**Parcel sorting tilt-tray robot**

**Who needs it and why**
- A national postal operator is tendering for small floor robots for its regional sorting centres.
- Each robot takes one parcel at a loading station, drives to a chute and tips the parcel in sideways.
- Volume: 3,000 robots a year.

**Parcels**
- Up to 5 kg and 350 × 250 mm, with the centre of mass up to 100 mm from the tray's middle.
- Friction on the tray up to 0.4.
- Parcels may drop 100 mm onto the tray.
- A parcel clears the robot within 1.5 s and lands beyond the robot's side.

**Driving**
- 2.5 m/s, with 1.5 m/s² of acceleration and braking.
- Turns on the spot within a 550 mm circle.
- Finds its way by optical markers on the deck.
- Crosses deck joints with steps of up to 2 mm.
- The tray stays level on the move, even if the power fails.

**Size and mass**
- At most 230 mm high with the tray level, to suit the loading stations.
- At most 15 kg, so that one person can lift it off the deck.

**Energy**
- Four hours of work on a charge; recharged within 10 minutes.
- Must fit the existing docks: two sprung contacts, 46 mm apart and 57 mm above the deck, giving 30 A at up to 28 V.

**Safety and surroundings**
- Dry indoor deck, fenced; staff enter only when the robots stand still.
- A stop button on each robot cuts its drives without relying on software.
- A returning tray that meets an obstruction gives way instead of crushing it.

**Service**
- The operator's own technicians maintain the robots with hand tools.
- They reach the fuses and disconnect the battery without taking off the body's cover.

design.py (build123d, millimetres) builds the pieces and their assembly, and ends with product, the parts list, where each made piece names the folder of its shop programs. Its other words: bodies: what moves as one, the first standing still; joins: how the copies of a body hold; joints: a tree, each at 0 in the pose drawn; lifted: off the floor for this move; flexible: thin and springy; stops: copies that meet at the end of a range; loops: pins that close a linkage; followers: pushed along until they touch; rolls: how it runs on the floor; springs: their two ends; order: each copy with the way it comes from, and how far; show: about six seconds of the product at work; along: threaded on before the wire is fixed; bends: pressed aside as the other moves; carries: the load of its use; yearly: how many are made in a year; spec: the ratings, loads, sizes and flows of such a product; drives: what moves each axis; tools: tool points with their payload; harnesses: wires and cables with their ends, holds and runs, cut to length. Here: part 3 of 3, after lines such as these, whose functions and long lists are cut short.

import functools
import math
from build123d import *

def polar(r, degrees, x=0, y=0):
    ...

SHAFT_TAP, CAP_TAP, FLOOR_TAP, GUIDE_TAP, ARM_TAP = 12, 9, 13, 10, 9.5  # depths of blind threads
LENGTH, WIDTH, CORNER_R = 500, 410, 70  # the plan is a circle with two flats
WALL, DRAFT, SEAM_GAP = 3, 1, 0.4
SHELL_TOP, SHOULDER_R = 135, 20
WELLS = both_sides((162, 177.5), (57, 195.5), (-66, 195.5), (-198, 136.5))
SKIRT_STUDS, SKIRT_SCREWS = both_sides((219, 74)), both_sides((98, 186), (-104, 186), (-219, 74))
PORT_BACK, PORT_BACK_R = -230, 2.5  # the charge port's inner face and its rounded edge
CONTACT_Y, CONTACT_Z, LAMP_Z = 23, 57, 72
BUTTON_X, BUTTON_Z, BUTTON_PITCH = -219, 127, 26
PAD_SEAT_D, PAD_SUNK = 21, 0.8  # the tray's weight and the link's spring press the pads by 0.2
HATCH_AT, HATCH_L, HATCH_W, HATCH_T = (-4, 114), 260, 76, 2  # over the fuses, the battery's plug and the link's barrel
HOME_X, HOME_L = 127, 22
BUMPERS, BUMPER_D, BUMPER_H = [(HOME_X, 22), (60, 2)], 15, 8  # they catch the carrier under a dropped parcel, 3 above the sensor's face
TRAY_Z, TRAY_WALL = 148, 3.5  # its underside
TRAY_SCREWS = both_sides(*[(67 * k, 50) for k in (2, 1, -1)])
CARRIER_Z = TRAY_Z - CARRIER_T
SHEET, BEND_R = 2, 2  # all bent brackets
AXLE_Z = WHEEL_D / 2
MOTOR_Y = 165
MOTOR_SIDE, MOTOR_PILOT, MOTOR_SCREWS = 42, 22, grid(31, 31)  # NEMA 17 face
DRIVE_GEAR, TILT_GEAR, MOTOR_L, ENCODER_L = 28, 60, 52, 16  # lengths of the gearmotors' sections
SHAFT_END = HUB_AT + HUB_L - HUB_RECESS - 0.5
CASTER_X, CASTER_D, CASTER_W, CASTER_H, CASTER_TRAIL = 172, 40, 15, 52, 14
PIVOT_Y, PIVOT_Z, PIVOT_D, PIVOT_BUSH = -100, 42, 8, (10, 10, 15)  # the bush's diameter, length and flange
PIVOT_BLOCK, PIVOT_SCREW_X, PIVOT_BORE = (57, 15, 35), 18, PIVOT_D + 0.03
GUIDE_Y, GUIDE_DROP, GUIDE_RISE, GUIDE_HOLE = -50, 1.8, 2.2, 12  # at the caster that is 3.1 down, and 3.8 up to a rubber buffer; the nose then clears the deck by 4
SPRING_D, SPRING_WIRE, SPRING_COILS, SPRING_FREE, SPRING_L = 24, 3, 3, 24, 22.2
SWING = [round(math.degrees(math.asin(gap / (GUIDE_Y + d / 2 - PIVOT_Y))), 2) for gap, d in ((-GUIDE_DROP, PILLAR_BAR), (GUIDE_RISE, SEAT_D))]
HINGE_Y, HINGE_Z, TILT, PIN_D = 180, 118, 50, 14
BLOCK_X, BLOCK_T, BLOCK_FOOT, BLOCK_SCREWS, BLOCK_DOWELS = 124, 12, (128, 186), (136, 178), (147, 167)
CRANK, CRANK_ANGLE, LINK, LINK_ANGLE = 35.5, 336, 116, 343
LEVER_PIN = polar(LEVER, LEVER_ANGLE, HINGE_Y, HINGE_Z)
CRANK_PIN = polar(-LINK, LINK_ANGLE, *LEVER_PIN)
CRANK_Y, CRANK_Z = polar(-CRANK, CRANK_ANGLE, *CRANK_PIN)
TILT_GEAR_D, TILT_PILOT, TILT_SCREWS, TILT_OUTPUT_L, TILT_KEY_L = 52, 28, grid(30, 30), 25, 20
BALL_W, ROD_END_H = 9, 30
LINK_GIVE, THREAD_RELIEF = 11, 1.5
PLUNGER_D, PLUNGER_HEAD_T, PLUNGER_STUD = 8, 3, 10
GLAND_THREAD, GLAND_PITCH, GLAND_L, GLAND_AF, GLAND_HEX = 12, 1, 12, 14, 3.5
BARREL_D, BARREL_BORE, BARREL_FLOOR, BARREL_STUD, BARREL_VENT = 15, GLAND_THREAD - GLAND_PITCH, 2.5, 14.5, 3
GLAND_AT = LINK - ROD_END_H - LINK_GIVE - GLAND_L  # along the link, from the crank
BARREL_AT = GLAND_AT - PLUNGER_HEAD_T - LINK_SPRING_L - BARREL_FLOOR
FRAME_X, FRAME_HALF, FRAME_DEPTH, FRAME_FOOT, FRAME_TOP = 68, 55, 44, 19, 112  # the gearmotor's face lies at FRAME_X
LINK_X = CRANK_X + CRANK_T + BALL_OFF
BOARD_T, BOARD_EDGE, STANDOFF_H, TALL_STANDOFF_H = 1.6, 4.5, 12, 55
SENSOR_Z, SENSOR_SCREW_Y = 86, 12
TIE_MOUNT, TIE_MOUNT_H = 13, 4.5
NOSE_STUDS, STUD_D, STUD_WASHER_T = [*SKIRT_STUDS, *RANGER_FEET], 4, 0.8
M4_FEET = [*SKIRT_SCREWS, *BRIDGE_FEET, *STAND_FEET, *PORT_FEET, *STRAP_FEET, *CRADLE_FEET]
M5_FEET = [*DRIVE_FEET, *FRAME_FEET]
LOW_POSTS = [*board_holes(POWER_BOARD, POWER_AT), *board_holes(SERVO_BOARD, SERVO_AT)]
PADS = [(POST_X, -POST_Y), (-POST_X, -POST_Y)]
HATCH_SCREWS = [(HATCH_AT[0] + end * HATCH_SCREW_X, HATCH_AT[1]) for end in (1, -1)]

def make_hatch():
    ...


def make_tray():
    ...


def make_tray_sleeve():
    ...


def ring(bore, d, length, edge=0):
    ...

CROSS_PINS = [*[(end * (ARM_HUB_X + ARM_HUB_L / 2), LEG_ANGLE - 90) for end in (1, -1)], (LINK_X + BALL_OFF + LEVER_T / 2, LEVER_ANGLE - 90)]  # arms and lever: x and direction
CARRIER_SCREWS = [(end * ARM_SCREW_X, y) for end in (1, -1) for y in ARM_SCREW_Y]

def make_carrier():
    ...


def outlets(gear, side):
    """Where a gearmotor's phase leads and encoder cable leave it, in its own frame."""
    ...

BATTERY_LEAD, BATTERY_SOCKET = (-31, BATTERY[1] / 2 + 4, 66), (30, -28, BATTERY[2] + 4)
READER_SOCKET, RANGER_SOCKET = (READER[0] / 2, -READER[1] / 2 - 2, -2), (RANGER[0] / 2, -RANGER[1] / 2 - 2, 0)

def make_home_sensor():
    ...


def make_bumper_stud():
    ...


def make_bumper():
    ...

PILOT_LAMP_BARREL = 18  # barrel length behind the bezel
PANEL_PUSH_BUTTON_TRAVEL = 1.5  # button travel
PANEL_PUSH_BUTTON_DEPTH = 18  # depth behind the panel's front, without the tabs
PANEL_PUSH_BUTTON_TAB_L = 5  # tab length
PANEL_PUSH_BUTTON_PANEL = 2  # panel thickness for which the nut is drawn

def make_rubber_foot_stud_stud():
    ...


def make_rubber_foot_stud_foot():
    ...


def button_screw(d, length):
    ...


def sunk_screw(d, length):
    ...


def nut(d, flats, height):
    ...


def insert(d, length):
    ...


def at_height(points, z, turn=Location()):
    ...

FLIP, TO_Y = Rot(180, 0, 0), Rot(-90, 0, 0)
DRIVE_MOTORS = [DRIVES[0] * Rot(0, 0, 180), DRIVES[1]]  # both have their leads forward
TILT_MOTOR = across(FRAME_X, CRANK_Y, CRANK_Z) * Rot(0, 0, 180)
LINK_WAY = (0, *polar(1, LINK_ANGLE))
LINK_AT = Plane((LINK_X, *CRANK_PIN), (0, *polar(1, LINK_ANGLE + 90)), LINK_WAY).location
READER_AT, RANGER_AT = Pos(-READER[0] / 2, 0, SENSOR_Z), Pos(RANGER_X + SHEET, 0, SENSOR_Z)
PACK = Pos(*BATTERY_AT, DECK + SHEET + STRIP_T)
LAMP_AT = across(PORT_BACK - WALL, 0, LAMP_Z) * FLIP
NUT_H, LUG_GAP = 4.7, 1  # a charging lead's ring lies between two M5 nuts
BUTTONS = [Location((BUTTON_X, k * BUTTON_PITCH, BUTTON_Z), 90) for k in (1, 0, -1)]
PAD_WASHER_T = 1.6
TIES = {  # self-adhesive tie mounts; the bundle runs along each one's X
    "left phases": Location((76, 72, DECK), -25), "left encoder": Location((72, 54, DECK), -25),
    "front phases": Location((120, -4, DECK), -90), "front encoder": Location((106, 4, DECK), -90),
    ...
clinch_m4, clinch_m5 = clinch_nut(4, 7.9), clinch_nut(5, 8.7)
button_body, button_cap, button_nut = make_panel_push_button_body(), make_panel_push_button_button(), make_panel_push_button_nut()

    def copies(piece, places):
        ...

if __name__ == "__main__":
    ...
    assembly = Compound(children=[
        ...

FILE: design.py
        *copies(insert(3, 4), at_height(HATCH_SCREWS, SHELL_TOP - HATCH_T)),  # Hatch insert
        Pos(0, 0, SHELL_TOP - HATCH_T) * make_hatch(),  # Hatch-1
        *copies(button_screw(3, 6), at_height(HATCH_SCREWS, SHELL_TOP)),  # Hatch screw
        *copies(make_bumper(), at_height(BUMPERS, SHELL_TOP)),  # Bumper
        *copies(make_bumper_stud(), at_height(BUMPERS, SHELL_TOP)),  # Bumper stud
        BUTTONS[0] * button_body,  # Stop switch-1
        BUTTONS[0] * button_cap,  # Stop button-1
        BUTTONS[0] * Pos(0, 0, PANEL_PUSH_BUTTON_PANEL - WALL) * button_nut,  # Stop switch nut-1
        BUTTONS[1] * button_body,  # Power switch-1
        BUTTONS[1] * button_cap,  # Power button-1
        BUTTONS[1] * Pos(0, 0, PANEL_PUSH_BUTTON_PANEL - WALL) * button_nut,  # Power switch nut-1
        BUTTONS[2] * button_body,  # Start switch-1
        BUTTONS[2] * button_cap,  # Start button-1
        BUTTONS[2] * Pos(0, 0, PANEL_PUSH_BUTTON_PANEL - WALL) * button_nut,  # Start switch nut-1
        Pos(HOME_X, 0, SHELL_TOP) * make_home_sensor(),  # Home sensor-1
        *copies(nut(12, 17, 3), [Pos(HOME_X, 0, z) for z in (SHELL_TOP, SHELL_TOP - WALL - 3)]),  # Home sensor nut
        *copies(make_rubber_foot_stud_foot(), at_height(PADS, SHELL_TOP - PAD_SUNK, FLIP)),  # Rest pad
        *copies(make_rubber_foot_stud_stud(), at_height(PADS, SHELL_TOP - PAD_SUNK, FLIP)),  # Rest pad stud
        *copies(ring(6.4, 18, PAD_WASHER_T), at_height(PADS, SHELL_TOP - WALL, FLIP)),  # Rest pad washer
        *copies(nut(6, 10, 5.2), at_height(PADS, SHELL_TOP - WALL - PAD_WASHER_T, FLIP)),  # Rest pad nut
        Pos(0, 0, CARRIER_Z) * make_carrier(),  # Tray carrier-1
        *copies(clinch_m5, at_height(TRAY_SCREWS, CARRIER_Z, FLIP)),  # Carrier nut
        *copies(sunk_screw(4, 12), at_height(CARRIER_SCREWS, TRAY_Z)),  # Carrier screw
        Location() * make_tray(),  # Tray-1
        *copies(make_tray_sleeve(), at_height(TRAY_SCREWS, TRAY_Z + TRAY_WALL)),  # Tray sleeve
        *copies(sunk_screw(5, 10), at_height(TRAY_SCREWS, TRAY_Z + TRAY_WALL)),  # Tray screw
    ])


# Pins of the plugs, from pin 1
LOGIC_PINS = ["+5V", "GND", "DOCK", "VSENSE", "DRIVE_EN", "CHG_EN", "LAMP_EN", "START", "HOME", "STOP_SENSE", "VLOG", "GND", "STOP"]
SHELL_PINS = ["AUX", "VLOG", "VLOG", "STOP", "START", "GND", "VLOG", "HOME", "GND"]
LAMP_PINS, CAN_PINS = ["VLOG", "LAMP_LOW"], ["GND", "CANH", "CANL"]
SERVO_PINS = [*CAN_PINS, "VLOG", "STOP"]  # on the robot's only JST XH plugs, so its 24 V fit no sensor's socket
READER_PINS, RANGER_PINS = ["+5V", "GND", "TO_READER", "FROM_READER"], ["+5V", "GND", "TO_RANGER", "FROM_RANGER"]


def phase_pins(axis):
    return [f"{axis}_{phase}" for phase in "UVW"]


def feedback_pins(axis):
    return ["+5V", "GND", *[f"{axis}_{signal}" for signal in ("A", "B", "HU", "HV", "HW")], "GND"]


def mounts(*names):
    return [f"Tie mount-{list(TIES).index(name) + 1}" for name in names]


def spot(place, *point):
    return [round(v, 2) + 0 for v in (place * Pos(*point)).position]


def heading(place, *way):
    return [round(v, 3) + 0 for v in (place * Pos(*way)).position - place.position]


def plug(board, ref):
    return {"board": f"{board} board-1", "ref": ref}


def terminal(copy, by, place, at, out, row):
    return {"on": copy, "by": by, "at": spot(place, *at), "out": heading(place, *out), "row": heading(place, *row)}


def ties(runs, bundle):
    """The cable ties that these runs pass, for a bundle of that diameter."""
    holds = {name: {"tie": mounts(name)[0], "at": spot(place, 0, 0, TIE_MOUNT_H + bundle / 2 + 0.1), "along": heading(place, 1, 0, 0)} for name, place in TIES.items()}
    return {name: hold for name, hold in holds.items() if any(name in run["via"] for run in runs)}


def lead(name, first, second, way, bundle, cover=None, **conductors):
    """A harness with two ends, laid before the shell goes on."""
    runs = [{"via": ["a", *way, "b"], **({"cover": cover} if cover else {})}]
    return {"name": name, "after": mounts("logic rise")[0], "ends": {"a": first, "b": second}, "holds": ties(runs, bundle), "runs": runs, **conductors}


def pin_to_pin(nets, size, colours, *amps):
    return [[net, f"a.{k + 1}", f"b.{k + 1}", f"{size} {colour}", amps[k] if k < len(amps) else 0.01] for k, (net, colour) in enumerate(zip(nets, colours))]


COLOURS = ["red", "black", "white", "green", "yellow", "blue", "orange", "brown", "violet", "grey", "pink", "black", "violet"]
POLES, CAN_COLOURS = ["black", "red"], ["black", "yellow", "green"]


def motor_leads(axis, k, copy, place, gear, side, phase_way, feedback_way):
    phases, feedback = (terminal(copy, "lead", place, at, (1, 0, 0), (0, 0, 1)) for at in outlets(gear, side))
    label = {"keyed": f"by length, and by a sleeve marked {axis}"}
    cores = [[net, str(n), str(n), colour, 0.05] for n, (net, colour) in enumerate(zip(feedback_pins(axis), COLOURS), 1)]
    return [lead(f"{axis.title()} phases", phases, {**plug("Servo", f"J{k + 2}"), **label}, phase_way, 4.6, "sleeve", wires=pin_to_pin(phase_pins(axis), "AWG20 silicone", ["yellow", "green", "blue"], 4, 4, 4)),
            lead(f"{axis.title()} feedback", feedback, {**plug("Servo", f"J{k + 5}"), **label}, feedback_way, 3.8, cables=[{"kind": "8x0.08 screened cable", "d": 3.8, "from": "a", "to": "b", "cores": cores}])]


CHARGE_RUNS = [{"via": ["board", 115, [-126, 54, 74], [-146, 34, 70], [-150, 10, 66], "charge"], "cover": "braid"}, {"via": ["charge", 90, [-205, 18, 92], "plus"]}, {"via": ["charge", 90, [-205, -18, 92], "minus"]}]
# The last run to the board is a service loop: the shell is lifted on it to reach the plug.
SHELL_RUNS = [{"via": ["home", 80, [118, -14, 98], "shell front", 150, [60, -18, 121], [-20, -4, 120], "shell middle", 80, "fork", 33, "shell rear"]},
              {"via": ["fork", 72, [-122, 22, 116], "shell loop", 215, [-115, 92, 118], [-70, 108, 112], [-76, 126, 96], [-106, 134, 74], "board"], "cover": "braid"},
              *[{"via": ["shell rear", 85, [BUTTON_X + 14, place.position.Y, 92], name]} for name, place in zip(("stop", "power", "start"), BUTTONS)]]

# Rails
#   VBAT, +24V  battery, 24 V (28 V at the end of a charge), through the 35 A main fuse, on 8 mm2 leads and 45 A plugs
#   CHG         30 A from the contacts, through an ideal diode and relay K1; the dock's voltage is read ahead of the diode, so the battery can neither mimic it nor reach the contacts
#   VM          24 V, 11.4 A rated, 15 A fuse, through the transistor pair Q6/Q7 and then relay K2: the three bridges of the servo board
#   STOP        VLOG behind the stop button. It feeds K2's coil, the pair's driver and the precharge, and holds the bridges' DRVOFF pins low: three cuts, none through software
#   VLOG        24 V from battery or dock, 2 A fuse, through the power button: relay coils, lamp, home sensor and both 5 V converters
#   +5V         2 A from the power board for main board and floor reader; 0.5 A on the servo board for encoders and distance sensor
# Left, tilt and right motor: bridges U1 to U3 (8 A peak), phases on J2 to J4, encoders and Hall sensors on J5 to J7, through buffers.
# K2 closes on 22 ohm (1.3 A), which charges the bridges' 690 uF; the pair bypasses it 0.1 to 0.3 s later, and opens before K2 does.
# Whenever K2 drops (stop button, power button, blown fuse, reset) it puts 2.2 ohm across VM, which brakes the loaded robot from 2.5 m/s in about 2 m and lets a raised tray sink.
# The main board reads the stop button, and closes K2 again only after the start button, and only if the servo board has seen VM fall.
# Distance sensor: servo board J9. Floor reader: main board J4. Buttons and home sensor: power board J5. Battery monitor and servo board: CAN.
HARNESSES = [
    *motor_leads("LEFT", 0, "Drive motor-1", DRIVE_MOTORS[0], DRIVE_GEAR, 1, [60, "left phases", 98, [111, 42, 22], [116, 22, 22], "front phases", 123, [130, -36, 42], [132, -62, 70]],
                 [56, "left encoder", 68, [100, 32, 22], "front encoder", 135, [98, -26, 30], [70, -46, 62]]),
    *motor_leads("TILT", 1, "Tilt motor-1", TILT_MOTOR, TILT_GEAR, -1, [46, [-26, 10, 98], "tilt phases", 70, [30, -3, 96], "frame", 150, [92, -45, 76], [120, -98, 68]],
                 [85, [-42, 0, 98], "tilt encoder", 145, [36, -28, 96], [53, -76, 80]]),
    *motor_leads("RIGHT", 2, "Drive motor-2", DRIVE_MOTORS[1], DRIVE_GEAR, 1, [130, [66, -104, 52], [108, -128, 60]], [105, [42, -90, 60], [48, -122, 64]]),
    lead("Drive supply", plug("Power", "J3"), plug("Servo", "J1"), [145, [-56, 108, 68], [-36, 80, 48], [-30, 52, 28], "supply rear", 78, "supply front", 140, [90, 6, 30], [106, -30, 70]], 6,
         "twisted", wires=pin_to_pin(["GND", "VM"], "AWG16 silicone", POLES, 11.4, 11.4)),
    lead("Logic", plug("Power", "J4"), plug("Main", "J1"), [115, [-80, 112, 72], "logic rise", 70, [-80, 25, 103], "logic", 115, [-72, -42, 108], [-38, -53, 106]], 4.8,
         "braid", wires=pin_to_pin(LOGIC_PINS, "AWG26", COLOURS, 0.8, 0.8)),
    lead("Servo CAN", plug("Main", "J3"), plug("Servo", "J8"), [135, [36, -118, 100], [58, -160, 70]], 2.7, "twisted", wires=pin_to_pin(SERVO_PINS, "AWG26", [*CAN_COLOURS, "red", "violet"], 0.1, 0.01, 0.01, 0.1)),
    lead("Battery CAN", terminal("Battery-1", "JST PH 3", PACK, BATTERY_SOCKET, (0, 0, 1), (0, 1, 0)), plug("Main", "J2"), [75, [-43, -99, 117]], 2, "twisted", wires=pin_to_pin(CAN_PINS, "AWG26", CAN_COLOURS)),
    lead("Floor reader", terminal("Floor reader-1", "JST PH 4", READER_AT, READER_SOCKET, (0, -1, 0), (1, 0, 0)), plug("Main", "J4"), [65, [0, -56, 98]], 2.4,
         wires=pin_to_pin(READER_PINS, "AWG26", COLOURS, 0.2, 0.2)),
    lead("Distance sensor", terminal("Distance sensor-1", "JST PH 4", RANGER_AT, RANGER_SOCKET, (0, -1, 0), (1, 0, 0)), plug("Servo", "J9"), [135, [222, -62, 60], [214, -100, 28], "ranger", 130, [146, -152, 32], [115, -166, 54]], 3,
         "sleeve", wires=pin_to_pin(RANGER_PINS, "AWG26", COLOURS, 0.1, 0.1)),
    {"name": "Charge port", "after": mounts("logic rise")[0],
     "ends": {"board": plug("Power", "J2"),
              **{pole: terminal(f"Contact stud-{k}", "ring M5", Location(), (PORT_BACK + NUT_H, side * CONTACT_Y, CONTACT_Z), (0, 0, 1), (1, 0, 0)) for k, pole, side in ((1, "plus", 1), (2, "minus", -1))}},
     "holds": ties(CHARGE_RUNS, 13), "runs": CHARGE_RUNS,
     "wires": [["GND", "board.1", "minus.1", "8 mm2 silicone black", 30], ["CHG", "board.2", "plus.1", "8 mm2 silicone red", 30]]},
    lead("Lamp", plug("Power", "J6"), terminal("Lamp-1", "lead", LAMP_AT, (0, 0, -PILOT_LAMP_BARREL), (0, 0, -1), (1, 0, 0)), [130, [-122, 108, 56], [-142, 76, 54], "lamp", 60, [-196, 14, 60]], 2,
         "twisted", wires=pin_to_pin(LAMP_PINS, "AWG26", COLOURS, 0.015, 0.015)),
    lead("Battery", terminal("Battery-1", "lead", PACK, BATTERY_LEAD, (0, 1, 0), (1, 0, 0)), plug("Power", "J1"), [120, [-116, 56, 94], [-110, 86, 84]], 12.2,
         wires=pin_to_pin(["GND", "VBAT"], "8 mm2 silicone", POLES, 30, 30)),
    {"name": "Shell", "after": mounts("shell rear")[0],
     "ends": {"board": plug("Power", "J5"), "home": terminal("Home sensor-1", "lead", Pos(HOME_X, 0, SHELL_TOP), (0, 0, -HOME_L), (0, 0, -1), (0, 1, 0)),
              **{name.lower(): {**terminal(f"{name} switch-1", "solder", place, (0, 0, -PANEL_PUSH_BUTTON_DEPTH - PANEL_PUSH_BUTTON_TAB_L), (0, 0, -1), (1, 0, 0)), "pitch": 5}
                 for name, place in zip(("Stop", "Power", "Start"), BUTTONS)}},
     "holds": {**ties(SHELL_RUNS, 4), "fork": {"at": [-135, 0, 119], "along": [-1, 0, 0]}}, "runs": SHELL_RUNS,
     "wires": [[net, f"board.{k}", pin, f"AWG26 {colour}", 0.5] for k, (net, pin, colour) in enumerate(zip(
         SHELL_PINS, ("power.1", "power.2", "stop.1", "stop.2", "start.1", "start.2", "home.1", "home.2", "home.3"), ("red", "orange", "yellow", "violet", "green", "grey", "brown", "black", "blue")), 1)]},
]


def named(piece, first, last=None):
    """The copies of a piece from first to last; with one number, that many."""
    return [f"{piece}-{k}" for k in (range(first, last + 1) if last else range(1, first + 1))]


def made(folder, material, finish):
    return {"folder": folder, "material": material, "finish": finish}


def bought(name, material, finish, grams, *threads):
    return {"bought": name, "material": material, "finish": finish, "grams": grams, **({"threads": list(threads)} if threads else {})}


def thread(d, pitch, start, end, male=False):
    """A thread between two points, or two heights on the Z axis."""
    start, end = ([0, 0, p] if isinstance(p, (int, float)) else list(p) for p in (start, end))
    return {"male": male, "d": d, "pitch": pitch, "from": start, "to": end}


def put(what, way=None, travel=30):
    return {"put": [what] if isinstance(what, str) else what, **({"from": list(way), "travel": travel} if way else {})}


ABOVE, BELOW, AHEAD, BEHIND = (0, 0, 1), (0, 0, -1), (1, 0, 0), (-1, 0, 0)
LINK_BACK = [-v for v in LINK_WAY]
# 0.055 N m/A x 4 A rated, 8 A peak, x 5 x 0.92 gives 1.0 and 2.0 N m at a wheel; 3200 rpm gives 2.5 m/s. With 5 kg, 1.5 m/s2 takes 0.55 N m.
DRIVE_UNIT = "brushless servo gearmotor 42 mm, 24 V 80 W, 4 A, planetary 5:1, output 1.0 N m at 640 rpm, 12 mm keyed wheel shaft on two ball bearings, 300 N radial, Hall sensors and 1000-line encoder"
# 0.19 N m at 3000 rpm x 50 x 0.8 gives 7.5 N m at the crank, which is 15 N m or more at the tray. Tipping 5 kg takes 5 N m at the crank; at full speed about 6, and 260 N in the link.
TILT_UNIT = "brushless servo gearmotor, 24 V 60 W, 3.4 A, 52 mm planetary 50:1, output 7.5 N m at 60 rpm, 12 mm keyed shaft on two ball bearings, 900 N radial, Hall sensors and 1000-line encoder"
CASTER_UNIT = "swivel castor, top plate 46 x 46, 40 x 15 polyurethane wheel on sealed ball bearings, ball race, 20 kg at 2.5 m/s"
ROD_END_UNIT = "female rod end M6, right-hand, bore 6, 6.8 kN"
BUMPER_UNIT = "polyurethane bumper with stud 15 x 8, M4 x 10, 90 Shore A"
PAD_UNIT = "rubber foot with stud 20 x 10, M6 x 15, 17 kg"
LAMP_UNIT = "panel indicator lamp 8 mm, LED, 24 V DC, red"
SENSOR_THREADS = [thread(3, 0.5, (0, s * SENSOR_SCREW_Y, 0), (7, s * SENSOR_SCREW_Y, 0)) for s in (1, -1)]
SWITCHES = {"Stop": ("panel push button 12 mm, latching, normally closed, raised, 2 A", "red"), "Power": ("panel push button 12 mm, latching, raised, 2 A", "red"),
            "Start": ("panel push button 12 mm, momentary, raised, 2 A", "dark green")}
YELLOW, BLACK = "#f4b912 plastic", "#252527 plastic"


def wheel_body(k):
    return [*[f"{piece}-{k}" for piece in ("Drive output", "Wheel key", "Wheel hub", "Tyre", "Hub washer", "Hub screw", "Hub cap")], *named("Cap screw", 3 * k - 2, 3 * k)]


def drive_steps(k, side, name):
    return [{"group": f"{name} drive", "steps": [put(f"Drive bracket-{k}"), put(named("Dowel", 2 * k - 1, 2 * k), BELOW), put([f"Drive gearhead-{k}", f"Drive motor-{k}", f"Drive output-{k}"], (0, -side, 0), 70),
                                                 put(named("Drive motor screw", 4 * k - 3, 4 * k), (0, side, 0), 40), put(f"Wheel key-{k}", ABOVE)]},
            put(f"@{name} drive", ABOVE, 90), put(named("Bracket screw", 4 * k - 3, 4 * k), ABOVE, 70)]


def wheel_steps(k, side, name):
    out = (0, side, 0)
    return [{"group": f"{name} wheel", "steps": [put(f"Wheel hub-{k}"), {"put": [f"Tyre-{k}"], "in_place": "poured"}]},  # the tyre is injected over the hub
            put(f"@{name} wheel", out, 40), put(f"Hub washer-{k}", out), put(f"Hub screw-{k}", out), put(f"Hub cap-{k}", out), put(named("Cap screw", 3 * k - 2, 3 * k), out)]


def caster_unit(k):
    return [f"Caster top-{k}", f"Caster fork-{k}", f"Caster wheel-{k}"]


CLINCHED = named("Chassis nut M4", len(M4_FEET)) + named("Chassis nut M5", len(M5_FEET)) + named("Standoff", len(LOW_POSTS)) + named("Nose stud", len(NOSE_STUDS))
TIES_ON = {"Chassis plate-1": mounts("left phases", "left encoder", "front phases", "front encoder", "supply rear", "supply front", "ranger"), "Floor reader-1": mounts("tilt phases", "tilt encoder"),
           "Battery strap-1": mounts("logic"), "Caster bridge-1": mounts("charge", "lamp"), "Shell-1": mounts("shell front", "shell middle", "shell rear", "shell loop"),
           "Tilt frame-1": mounts("frame"), "Tilt motor-1": mounts("logic rise")}
# These threads are set in medium threadlocker. It would craze the covers, so all other screws are bought with a nylon patch.
THREADLOCKED = {**{f"Drive output-{k}": [f"Hub screw-{k}"] for k in (1, 2)}, **{f"Wheel hub-{k}": named("Cap screw", 3 * k - 2, 3 * k) for k in (1, 2)},
                "Guide pillar-1": ["Guide bolt-1"], "Crank-1": ["Crank clamp screw-1", "Link bolt-1"], "Tilt lever-1": ["Link bolt-2"],
                "Link barrel-1": ["Link gland-1"], "Rod end-2": ["Link plunger-1"]}

product = {
    "name": "Tilt-tray parcel sorting robot",
    "yearly": 3000,
    "pieces": {
        "Shell": made("shell", "PC-ABS", YELLOW),
        "Hatch": made("hatch", "ABS", YELLOW),
        "Skirt": made("skirt", "ABS", BLACK),
        "Tray": made("tray", "ABS", YELLOW),
        "Window": made("window", "PC", "#16161c plastic"),  # dark to the eye, clear to infrared
        "Charge port": made("charge_port", "PA6-GF30 V0", "#19191a plastic"),
        "Charge contact": made("charge_contact", "copper", "nickel"),
        "Chassis plate": made("chassis", "aluminium 5052-H32", "black anodised aluminium"),
        "Drive bracket": made("drive_bracket", "aluminium 6061-T6", "aluminium"),
        "Wheel hub": made("hub", "aluminium 6061-T6", "aluminium"),
        "Tyre": made("tyre", "TPU", "black rubber"),
        "Hub cap": made("hub_cap", "aluminium 6061-T6", "aluminium"),
        "Caster bridge": made("caster_bridge", "steel DC01", "zinc steel"),
        "Sprung plate": made("sprung_plate", "steel DC01", "zinc steel"),
        "Pivot block": made("pivot_block", "aluminium 6061-T6", "aluminium"),
        "Pivot pin": made("pivot_pin", "stainless steel 303", "stainless steel"),
        "Spring seat": made("spring_seat", "free-cutting steel 11SMnPb30", "zinc steel"),
        "Guide pillar": made("guide_pillar", "free-cutting steel 11SMnPb30", "zinc steel"),
        "Caster spring": made("caster_spring", "stainless steel 304", "stainless steel"),
        "Caster buffer": made("caster_buffer", "rubber EPDM", "black rubber"),
        "Bumper column": made("bumper_column", "aluminium 6061-T6", "aluminium"),
        "Hinge block": made("hinge_block", "aluminium 6061-T6", "aluminium"),
        "Hinge pin": made("hinge_pin", "steel C45", "blackened steel"),
        "Front hinge arm": made("front_arm", "aluminium A380", "black paint"),
        "Rear hinge arm": made("rear_arm", "aluminium A380", "black paint"),
        "Arm cover": made("arm_cover", "aluminium 5052-H32", "black anodised aluminium"),
        "Link barrel": made("link_barrel", "stainless steel 303", "stainless steel"),
        "Link gland": made("link_gland", "brass C360", "brass"),
        "Link plunger": made("link_plunger", "stainless steel 303", "stainless steel"),
        "Link spring": made("link_spring", "spring steel", "steel"),  # packed in grease
        "Tilt frame": made("tilt_frame", "steel DC01", "zinc steel"),
        "Crank": made("crank", "steel C45", "zinc steel"),
        "Tilt lever": made("tilt_lever", "steel C45", "zinc steel"),
        "Tray carrier": made("carrier", "aluminium 5052-H32", "black anodised aluminium"),
        "Tray sleeve": made("tray_sleeve", "aluminium 6061-T6", "aluminium"),
        "Sensor stand": made("sensor_stand", "steel DC01", "zinc steel"),
        "Port stand": made("port_stand", "steel DC01", "zinc steel"),
        "Battery cradle": made("battery_cradle", "aluminium 5052-H32", "aluminium"),
        "Battery strap": made("battery_strap", "aluminium 5052-H32", "aluminium"),
        "Battery pad": made("battery_pad", "rubber EPDM", "black rubber"),
        "Strap pad": made("strap_pad", "foam", "black rubber"),  # closed-cell EPDM
        "Power board": made("power_board", "FR4", "green plastic"),
        "Servo board": made("servo_board", "FR4", "green plastic"),
        "Main board": made("main_board", "FR4", "green plastic"),
        "Drive gearhead": bought(DRIVE_UNIT, "steel", "steel", 240, *[thread(3, 0.5, (x, y, 0), (x, y, -7.5)) for x, y in MOTOR_SCREWS]),
        "Drive motor": bought(DRIVE_UNIT, "steel", "black paint", 480),
        "Drive output": bought(DRIVE_UNIT, "steel C45", "steel", 51, thread(5, 0.8, SHAFT_END, SHAFT_END - SHAFT_TAP)),
        "Tilt gearhead": bought(TILT_UNIT, "steel", "steel", 680, *[thread(4, 0.7, (x, y, 0), (x, y, -10)) for x, y in TILT_SCREWS]),
        "Tilt motor": bought(TILT_UNIT, "steel", "black paint", 450),
        "Tilt output": bought(TILT_UNIT, "steel C45", "steel", 42),
        "Wheel key": bought("parallel key DIN6885 A 4 x 4 x 16, steel C45", "steel C45", "bright steel", 1.9),
        "Hub washer": bought("heavy washer DIN7349 M5, 15 x 2, zinc steel", "steel", "zinc steel", 2.4),
        "Caster top": bought(CASTER_UNIT, "zinc steel", "zinc steel", 43),
        "Caster fork": bought(CASTER_UNIT, "zinc steel", "zinc steel", 36),
        "Caster wheel": bought(CASTER_UNIT, "polyurethane", "dark grey plastic", 22),
        "Spring shim": bought("shim ring 18 x 25 x 1.5, steel, DIN 988", "steel", "bright steel", 2.8),
        "Rod end": bought(ROD_END_UNIT, "zinc steel", "blackened steel", 19.6, thread(6, 1, -ROD_END_H, 12 - ROD_END_H)),
        "Rod end ball": bought(ROD_END_UNIT, "bearing steel", "chrome", 5.4),
        "Ball spacer": bought("hardened spacer 6 x 12 x 6, ground", "steel", "blackened steel", 4),
        "Crank stop": bought("aluminium round spacer M5 x 10, plain, outside 10", "aluminium", "aluminium", 1.5),
        "Cross pin": bought("slotted spring pin ISO 8752 5 x 24, heavy duty, 17.54 kN", "spring steel", "blackened spring steel", 2.2),
        "Bumper": bought(BUMPER_UNIT, "polyurethane", "black rubber", 1.2),
        "Bumper stud": bought(BUMPER_UNIT, "zinc steel", "zinc steel", 2.4, thread(4, 0.7, 0, -10, True)),
        "Hinge bush": bought("flanged plain bush 14 x 16 x 12, flange 22, plastic", "filled pa6 with solid lubricant", "dark grey plastic", 1.08),
        "Pivot bush": bought("flanged plain bush 8 x 10 x 10, flange 15, plastic", "filled pa6 with solid lubricant", "dark grey plastic", 0.55),
        "Rest pad": bought(PAD_UNIT, "rubber", "black rubber", 2.7),
        "Rest pad stud": bought(PAD_UNIT, "zinc steel", "blackened steel", 5.8, thread(6, 1, 0, 15, True)),
        "Rest pad washer": bought("large or penny washer ISO7093 M6, 18 x 1.6, zinc steel", "steel", "zinc steel", 2.8),
        "Battery": bought("lithium titanate battery pack 10S 24 V 4 Ah 96 Wh, 30 A charge, with protection board, balancing, thermistor and CAN", "ABS", "#27508f plastic", 2000),
        "Floor reader": bought("floor marker reader, camera with ring light, 5 V 1 W, TTL serial", "aluminium", "dark grey paint", 70, *SENSOR_THREADS),
        "Distance sensor": bought("infrared time-of-flight distance sensor 0.1 to 4 m, 5 V 0.4 W, TTL serial", "ABS", "black plastic", 15, *SENSOR_THREADS),
        "Home sensor": bought("inductive proximity sensor M12 x 1, flush, factor 1, 6 mm on any metal, 10 to 30 V, NPN, with lead", "brass", "black plastic", 16, thread(12, 1, 4, -20, True)),
        "Home sensor nut": bought("sensor nut M12 x 1", "brass", "blackened steel", 3.4, thread(12, 1, 0, 3)),
        **{f"{name} switch": bought(unit, "stainless steel 304", "black paint", 5, thread(12, 0.75, 0, -12, True)) for name, (unit, colour) in SWITCHES.items()},
        **{f"{name} button": bought(unit, "stainless steel 304", f"{colour} paint", 0.8) for name, (unit, colour) in SWITCHES.items()},
        **{f"{name} switch nut": bought(unit, "nickel brass", "nickel", 1.1, thread(12, 0.75, -2, -5)) for name, (unit, colour) in SWITCHES.items()},
        "Lamp": bought(LAMP_UNIT, "brass, nickel-plated", "black paint", 4.1, thread(8, 0.75, 0, -16, True)),
        "Lamp lens": bought(LAMP_UNIT, "PC", "red plastic", 0.06),
        "Lamp nut": bought(LAMP_UNIT, "brass, nickel-plated", "nickel", 0.6, thread(8, 0.75, -2, -4)),
        "Tie mount": bought("self-adhesive cable tie mount 13 x 13", "PA6", "white plastic", 0.4),
        "Tall standoff": bought("hexagon standoff M3 x 55, female-female, 5.5 across flats, brass", "brass", "brass", 10, thread(3, 0.5, 0, 10), thread(3, 0.5, TALL_STANDOFF_H, TALL_STANDOFF_H - 10)),
        **{name: {"bought": size} for name, size in {
            "Chassis nut M4": "CLINCH M4", "Chassis nut M5": "CLINCH M5", "Caster nut": "CLINCH M4", "Port nut": "CLINCH M4", "Carrier nut": "CLINCH M5", "Frame nut": "CLINCH M5", "Standoff": "STANDOFF M3x12",
            "Dowel": "ISO2338 4x10", "Insert": "INSERT M4x8", "Hatch insert": "INSERT M3x4", "Contact stud": "STUD M5x16", "Contact nut": "ISO4032 M5", "Rest pad nut": "ISO4032 M6", "Link nut": "ISO4035 M6",
            "Bracket screw": "ISO4762 M5x12", "Hub screw": "ISO7380 M5x12", "Frame screw": "ISO4762 M5x10", "Shell screw": "ISO4762 M4x10", "Hatch screw": "ISO7380 M3x6",
            "Drive motor screw": "ISO7380 M3x10", "Standoff screw": "ISO7380 M3x10", "Sensor screw": "ISO4762 M3x8", "Board screw": "ISO7380 M3x10", "Floor screw": "ISO7380 M5x16",
            "Tilt motor screw": "ISO7380 M4x10", "Skirt screw": "ISO7380 M4x10", "Bridge screw": "ISO7380 M4x10", "Stand screw": "ISO7380 M4x10", "Cradle screw": "ISO7380 M4x10",
            "Caster screw": "ISO7380 M4x8", "Port screw": "ISO7380 M4x8", "Strap screw": "ISO7380 M4x12", "Carrier screw": "ISO10642 M4x12", "Tray screw": "ISO10642 M5x10",
            "Nose stud": "STUD M4x16", "Nose washer": "ISO7089 M4", "Nose nut": "ISO10511 M4", "Flush screw": "ISO10642 M5x16",
            "Guide bolt": "ISO4762 M5x25", "Crank clamp screw": "ISO4762 M5x25", "Crank stop screw": "ISO4762 M5x16", "Link bolt": "ISO4762 M6x25"}.items()},
        "Cap screw": {"bought": "ISO10642 M3x10", "finish": "blackened steel"},
        "E clip": {"bought": "DIN6799 7", "flexible": True},
    },
    "bodies": {
        "chassis": ["Chassis plate-1"],
        "left wheel": wheel_body(1),
        "right wheel": wheel_body(2),
        "crank": ["Tilt output-1", "Crank-1", "Crank clamp screw-1", "Link bolt-1", "Ball spacer-1", "Rod end ball-1"],
        "link": ["Rod end-1", "Link nut-1", "Link barrel-1", "Link gland-1", "Link spring-1"],
        "plunger": ["Link plunger-1", "Rod end-2"],
        "tray": ["Tray-1", "Tray carrier-1", "Front hinge arm-1", "Rear hinge arm-1", "Hinge pin-1", "Tilt lever-1", "Link bolt-2", "Ball spacer-2", "Rod end ball-2", *named("Arm cover", 2),
                 *named("Cross pin", 3), *named("Carrier screw", 4), *[copy for piece in ("Carrier nut", "Tray sleeve", "Tray screw") for copy in named(piece, len(TRAY_SCREWS))]],
        "sprung mount": ["Sprung plate-1", "Caster top-1", "Pivot pin-1", *named("E clip", 2), *named("Caster screw", 4), *named("Caster nut", 4)],
        "front fork": ["Caster fork-1"], "front roller": ["Caster wheel-1"],
        "rear fork": ["Caster fork-2"], "rear roller": ["Caster wheel-2"],
        **{f"{name.lower()} button": [f"{name} button-1"] for name in SWITCHES},
    },
    "joins": [
        *[[copy, "Chassis plate-1", "press"] for copy in CLINCHED],  # nuts, standoffs and studs in sheet are self-clinching
        *[[f"Dowel-{2 * k + n}", seat, "press"] for k, seat in enumerate(named("Drive bracket", 2) + named("Hinge block", 2)) for n in (1, 2)],
        *[[f"{piece}-{k}", f"{seat}-{k}", how] for piece, seat, how in (("Tyre", "Wheel hub", "overmould"), ("Hinge bush", "Hinge block", "press"), ("Contact stud", "Charge contact", "press")) for k in (1, 2)],
        *[[f"Cross pin-{k}", seat, "press"] for k, hub in enumerate(("Front hinge arm-1", "Rear hinge arm-1", "Tilt lever-1"), 1) for seat in (hub, "Hinge pin-1")],
        ["Crank-1", "Tilt output-1", "clamp"], ["Ball spacer-1", "Crank-1", "press"], ["Ball spacer-2", "Tilt lever-1", "press"], ["Frame nut-1", "Tilt frame-1", "press"],
        *[[copy, "Pivot block-1", "press"] for copy in named("Pivot bush", 2)],
        *[[copy, "Pivot pin-1", "snap"] for copy in named("E clip", 2)],
        *[[copy, "Sprung plate-1", "press"] for copy in named("Caster nut", 4)],
        *[[copy, "Caster bridge-1", "press"] for copy in named("Caster nut", 5, 8)],
        *[[copy, "Port stand-1", "press"] for copy in named("Port nut", 2)],
        *[[copy, "Tray carrier-1", "press"] for copy in named("Carrier nut", len(TRAY_SCREWS))],
        *[[copy, cover, "press"] for cover, inserts in (("Skirt-1", named("Insert", len(WELLS))), ("Shell-1", named("Hatch insert", 2))) for copy in inserts],  # knurled, and melted in with a hot tip
        *[[copy, base, "glue"] for base, stuck in TIES_ON.items() for copy in stuck],
        *[[f"{pad}-{k}", base, "glue"] for pad, base in (("Battery pad", "Battery cradle-1"), ("Strap pad", "Battery-1")) for k in (1, 2)],
        ["Window-1", "Shell-1", "glue"], ["Caster buffer-1", "Spring seat-1", "glue"], ["Arm cover-1", "Front hinge arm-1", "glue"], ["Arm cover-2", "Rear hinge arm-1", "glue"],
        ["Lamp lens-1", "Lamp-1", "glue"],  # the lamp is bought with its lens sealed in
        *[[copy, base, "glue"] for base, locked in THREADLOCKED.items() for copy in locked],
    ],
    "joints": [
        *[{"name": f"{name} wheel", "type": "hinge", "on": "chassis", "moves": f"{name} wheel", "at": [0, side * MOTOR_Y, AXLE_Z], "axis": [0, 1, 0]} for name, side in (("left", 1), ("right", -1))],
        {"name": "tilt crank", "type": "hinge", "on": "chassis", "moves": "crank", "at": [FRAME_X, CRANK_Y, CRANK_Z], "axis": [1, 0, 0], "range": [0, 180]},
        {"name": "crank pin", "type": "hinge", "on": "crank", "moves": "link", "at": [LINK_X, *CRANK_PIN], "axis": [1, 0, 0]},  # a ball end that works in one plane
        {"name": "link spring", "type": "slide", "on": "link", "moves": "plunger", "at": spot(LINK_AT, 0, 0, GLAND_AT + GLAND_L / 2), "axis": LINK_BACK, "range": [0, LINK_GIVE]},
        {"name": "tray tilt", "type": "hinge", "on": "chassis", "moves": "tray", "at": [BLOCK_X + BLOCK_T / 2, HINGE_Y, HINGE_Z], "axis": [-1, 0, 0], "range": [-0.2, TILT + 0.5]},  # in half a turn of the crank; at dead centre it dips into the pads
        {"name": "caster spring", "type": "hinge", "on": "chassis", "moves": "sprung mount", "at": [CASTER_X + PIVOT_BLOCK[0] / 2, PIVOT_Y, PIVOT_Z], "axis": [1, 0, 0], "range": SWING, "lifted": True},
        *[joint for name, on, x in (("front", "sprung mount", CASTER_X), ("rear", "chassis", -CASTER_X)) for joint in (
            {"name": f"{name} swivel", "type": "hinge", "on": on, "moves": f"{name} fork", "at": [x, 0, CASTER_H - 7], "axis": [0, 0, 1]},
            {"name": f"{name} roller", "type": "hinge", "on": f"{name} fork", "moves": f"{name} roller", "at": [x - CASTER_TRAIL, 0, CASTER_D / 2], "axis": [0, 1, 0]})],
        *[{"name": f"{name.lower()} button", "type": "slide", "on": "chassis", "moves": f"{name.lower()} button", "at": list(place.position), "axis": [0, 0, -1], "range": [0, PANEL_PUSH_BUTTON_TRAVEL]}
          for name, place in zip(SWITCHES, BUTTONS)],
    ],
    "loops": [{"between": ["plunger", "tray"], "at": [LINK_X, *LEVER_PIN], "axis": [1, 0, 0]}],  # the other ball end
    "stops": [{"joint": "tilt crank", "at": 0, "between": ["Crank-1", "Crank stop-1"]},
              {"joint": "caster spring", "at": SWING[0], "between": ["Sprung plate-1", "Guide pillar-1"]}, {"joint": "caster spring", "at": SWING[1], "between": ["Sprung plate-1", "Caster buffer-1"]},
              {"joint": "link spring", "at": 0, "between": ["Link plunger-1", "Link gland-1"]}, {"joint": "link spring", "at": LINK_GIVE, "between": ["Rod end-2", "Link gland-1"]}],
    "followers": [{"joint": "link spring", "between": ["Link plunger-1", "Link gland-1"], "toward": -1}],
    "bends": [[pad, "Tray carrier-1"] for pad in named("Rest pad", 2)],
    "springs": [{"copy": "Caster spring-1", "from": ["sprung mount", [CASTER_X, GUIDE_Y, CASTER_H + SHEET]], "to": ["chassis", [CASTER_X, GUIDE_Y, CASTER_H + SHEET + SPRING_L]]},
                {"copy": "Link spring-1", "from": ["link", spot(LINK_AT, 0, 0, BARREL_AT + BARREL_FLOOR)], "to": ["plunger", spot(LINK_AT, 0, 0, GLAND_AT - PLUNGER_HEAD_T)]}],
    "rolls": {"along": [1, 0, 0], "wheels": [["left wheel", "Tyre-1"], ["right wheel", "Tyre-2"], ["front roller", "Caster wheel-1"], ["rear roller", "Caster wheel-2"]]},
    "drives": [
        {"joint": "left wheel", "by": ["Drive gearhead-1", "Drive output-1"], "rated": 1.0, "peak": 2.0, "speed": 3840},
        {"joint": "right wheel", "by": ["Drive gearhead-2", "Drive output-2"], "rated": 1.0, "peak": 2.0, "speed": 3840},
        {"joint": "tilt crank", "by": ["Tilt gearhead-1", "Tilt output-1"], "rated": 7.5, "peak": 15, "speed": 360},
    ],
    "tools": [{"on": "Tray-1", "at": [0, 0, TRAY_Z + TRAY_WALL], "payload_kg": 5}],
    "carries": [{"on": ["Tray-1"], "newtons": 50}],
    "harnesses": HARNESSES,
    "order": [
        put("Chassis plate-1"), put(CLINCHED, BELOW),
        put(TIES_ON["Chassis plate-1"], ABOVE),
        *drive_steps(1, 1, "left"), *drive_steps(2, -1, "right"),
        {"group": "skirt", "steps": [put("Skirt-1"), put(named("Insert", len(WELLS)), ABOVE)]}, put("@skirt", ABOVE, 100), put(named("Skirt screw", len(SKIRT_SCREWS)), ABOVE, 90),
        put(named("Nose washer", 2), ABOVE, 90), put(named("Nose nut", 2), ABOVE, 90),
        *wheel_steps(1, 1, "left"), *wheel_steps(2, -1, "right"),
        *[{"group": f"contact {k}", "steps": [put(f"Charge contact-{k}"), put(f"Contact stud-{k}", BEHIND)]} for k in (1, 2)],
        {"group": "port stand", "steps": [put("Port stand-1"), put(named("Port nut", 2), AHEAD)]},
        {"group": "charge port", "steps": [put("Charge port-1"), put("@contact 1", BEHIND, 40), put("@contact 2", BEHIND, 40), put(named("Contact nut", 2), AHEAD), put(named("Contact nut", 3, 4), AHEAD),
                                           put(["Lamp-1", "Lamp lens-1"], BEHIND, 40), put("Lamp nut-1", AHEAD, 40), put("@port stand", AHEAD), put(named("Port screw", 2), BEHIND)]},
        put("@charge port", ABOVE, 90), put(named("Stand screw", 3, 6), ABOVE, 90),
        {"group": "rear caster", "steps": [put("Caster bridge-1"), put(named("Caster nut", 5, 8), ABOVE), put(caster_unit(2), BELOW, 60), put(named("Caster screw", 5, 8), BELOW, 60)]},
        put("@rear caster", ABOVE, 90), put(named("Bridge screw", 4), ABOVE, 90),
        put("Guide pillar-1", ABOVE, 90), put("Flush screw-1", BELOW),
        {"group": "pivot block", "steps": [put("Pivot block-1"), put("Pivot bush-1", AHEAD), put("Pivot bush-2", BEHIND)]},
        {"group": "front caster", "steps": [put("Sprung plate-1"), put(named("Caster nut", 4), ABOVE), put(caster_unit(1), BELOW), put(named("Caster screw", 4), BELOW, 60),
                                            put("@pivot block", BELOW), put("Pivot pin-1", AHEAD, 80), put(named("E clip", 2), ABOVE)]},
        {"group": "spring seat", "steps": [put("Spring seat-1"), put("Caster buffer-1", BELOW)]},
        put("@front caster", ABOVE, 90), put(named("Flush screw", 2, 3), BELOW), put("Caster spring-1", ABOVE), put("Spring shim-1", ABOVE),
        put("@spring seat", ABOVE), put("Guide bolt-1", ABOVE, 50),
        {"group": "floor reader", "steps": [put("Sensor stand-1"), put("Floor reader-1", AHEAD), put(named("Sensor screw", 2), BEHIND)]},
        put("@floor reader", ABOVE, 90), put("Sensor stand-2", ABOVE, 90), put(named("Stand screw", 2), ABOVE, 40), put(named("Nose nut", 3, 4), ABOVE, 90),
        put("Distance sensor-1", ABOVE), put(named("Sensor screw", 3, 4), BEHIND),
        put(named("Tall standoff", 4), ABOVE, 90), put(named("Standoff screw", 4), BELOW),
        put(["Power board-1", "Servo board-1", "Main board-1"], ABOVE, 90), put(named("Board screw", 12), ABOVE, 90),
        put("Battery cradle-1", ABOVE, 100), put(named("Cradle screw", 4) + named("Battery pad", 2), ABOVE, 100),
        put("Battery-1", ABOVE, 100), put(named("Strap pad", 2), ABOVE), put("Battery strap-1", ABOVE, 100), put(named("Strap screw", 2), ABOVE, 100),
        {"group": "crank", "steps": [put("Crank-1"), put("Ball spacer-1", AHEAD)]},
        {"group": "tilt unit", "steps": [put("Tilt frame-1"), put("Frame nut-1", BEHIND, 60), put(["Tilt gearhead-1", "Tilt motor-1", "Tilt output-1"], BEHIND, 80), put(named("Tilt motor screw", 4), AHEAD, 60),
                                         put("Crank stop-1", AHEAD), put("Crank stop screw-1", AHEAD), put("@crank", AHEAD, 60), put("Crank clamp screw-1", (0, *polar(1, CRANK_ANGLE + 90)), 50)]},
        put("@tilt unit", ABOVE, 100), put(named("Frame screw", 4), ABOVE, 100),
        {"group": "plunger", "steps": [put("Link plunger-1"), put("Link gland-1", LINK_WAY, 40), put(["Rod end-2", "Rod end ball-2"], LINK_WAY)]},
        {"group": "link", "steps": [put("Link barrel-1"), put("Link spring-1", LINK_WAY, 40), put("@plunger", LINK_WAY), put("Link nut-1", LINK_BACK), put(["Rod end-1", "Rod end ball-1"], LINK_BACK)]},
        {"group": "lever", "steps": [put("Tilt lever-1"), put("Ball spacer-2", BEHIND), put("@link", BEHIND), put("Link bolt-2", BEHIND, 40)]},
        *[{"group": f"hinge block {k}", "steps": [put(f"Hinge block-{k}"), put(f"Hinge bush-{k}", way), put(named("Dowel", 2 * k + 3, 2 * k + 4), BELOW)]} for k, way in ((1, AHEAD), (2, BEHIND))],
        *[{"group": f"{end} arm", "steps": [put(f"{end.title()} hinge arm-1"), put(f"Arm cover-{k}", way)]} for k, end, way in ((1, "front", BEHIND), (2, "rear", AHEAD))],
        {"group": "hinge", "steps": [put("Hinge pin-1"), put("@lever", AHEAD, 70), put("Cross pin-3", (0, *polar(1, CROSS_PINS[2][1]))), put("@hinge block 1", AHEAD, 40), put("@hinge block 2", BEHIND, 40),
                                     put("@front arm", AHEAD), put("@rear arm", BEHIND), put(named("Cross pin", 2), (0, *polar(1, CROSS_PINS[0][1])))]},
        put("@hinge", ABOVE, 130), put(named("Floor screw", 4), BELOW), put("Link bolt-1", AHEAD, 50),
        put(named("Bumper column", 2), ABOVE, 130), put(named("Flush screw", 4, 5), BELOW),
        put([copy for base in ("Floor reader-1", "Battery strap-1", "Caster bridge-1", "Tilt frame-1") for copy in TIES_ON[base]], ABOVE, 90), put(TIES_ON["Tilt motor-1"], BEHIND),
        {"group": "home sensor", "steps": [put("Home sensor-1"), put("Home sensor nut-1", ABOVE)]},
        {"group": "shell", "steps": [put("Shell-1"), put(named("Hatch insert", 2), ABOVE), put("Window-1", BEHIND, 10),
                                     *[put([f"{name} switch-1", f"{name} button-1"], ABOVE, 40) for name in SWITCHES], put([f"{name} switch nut-1" for name in SWITCHES], BELOW, 90),
                                     put("@home sensor", ABOVE), put("Home sensor nut-2", BELOW, 90), *[put([f"Rest pad-{k}", f"Rest pad stud-{k}"], ABOVE) for k in (1, 2)],
                                     put(named("Rest pad washer", 2), BELOW, 90), put(named("Rest pad nut", 2) + TIES_ON["Shell-1"], BELOW, 90)]},
        put("@shell", ABOVE, 110), put(named("Shell screw", len(WELLS)), ABOVE, 70), *[put([f"Bumper-{k}", f"Bumper stud-{k}"], ABOVE) for k in (1, 2)],
        {"group": "carrier", "steps": [put("Tray carrier-1"), put(named("Carrier nut", len(TRAY_SCREWS)), BELOW)]}, put("@carrier", ABOVE), put(named("Carrier screw", 4), ABOVE),
        put("Hatch-1", ABOVE), put(named("Hatch screw", 2), ABOVE),  # once the link's length has been set
        put("Tray-1", ABOVE), put(named("Tray sleeve", len(TRAY_SCREWS)), ABOVE), put(named("Tray screw", len(TRAY_SCREWS)), ABOVE),
    ],
    "show": [{"move": {"start button": PANEL_PUSH_BUTTON_TRAVEL}, "seconds": 0.2}, {"move": {"start button": 0}, "seconds": 0.2},
             {"move": {"roll": 450}, "seconds": 1.6}, {"move": {"tilt crank": 170}, "seconds": 1.4}, {"move": {"tilt crank": 0}, "seconds": 1.4}, {"move": {"roll": 900}, "seconds": 1.6}],
    "spec": {"size": [LENGTH, WIDTH, 205], "grams": 12000, "volts": 24, "watts": 24, "run_hours": 4,
             "work": [{"drive": "tilt crank", "by": "motor", "out": "tray tilt", "travel": TILT, "newtons": 49 * HINGE_Y, "rated": 7500}]},  # 5 kg in the middle of the tray
}
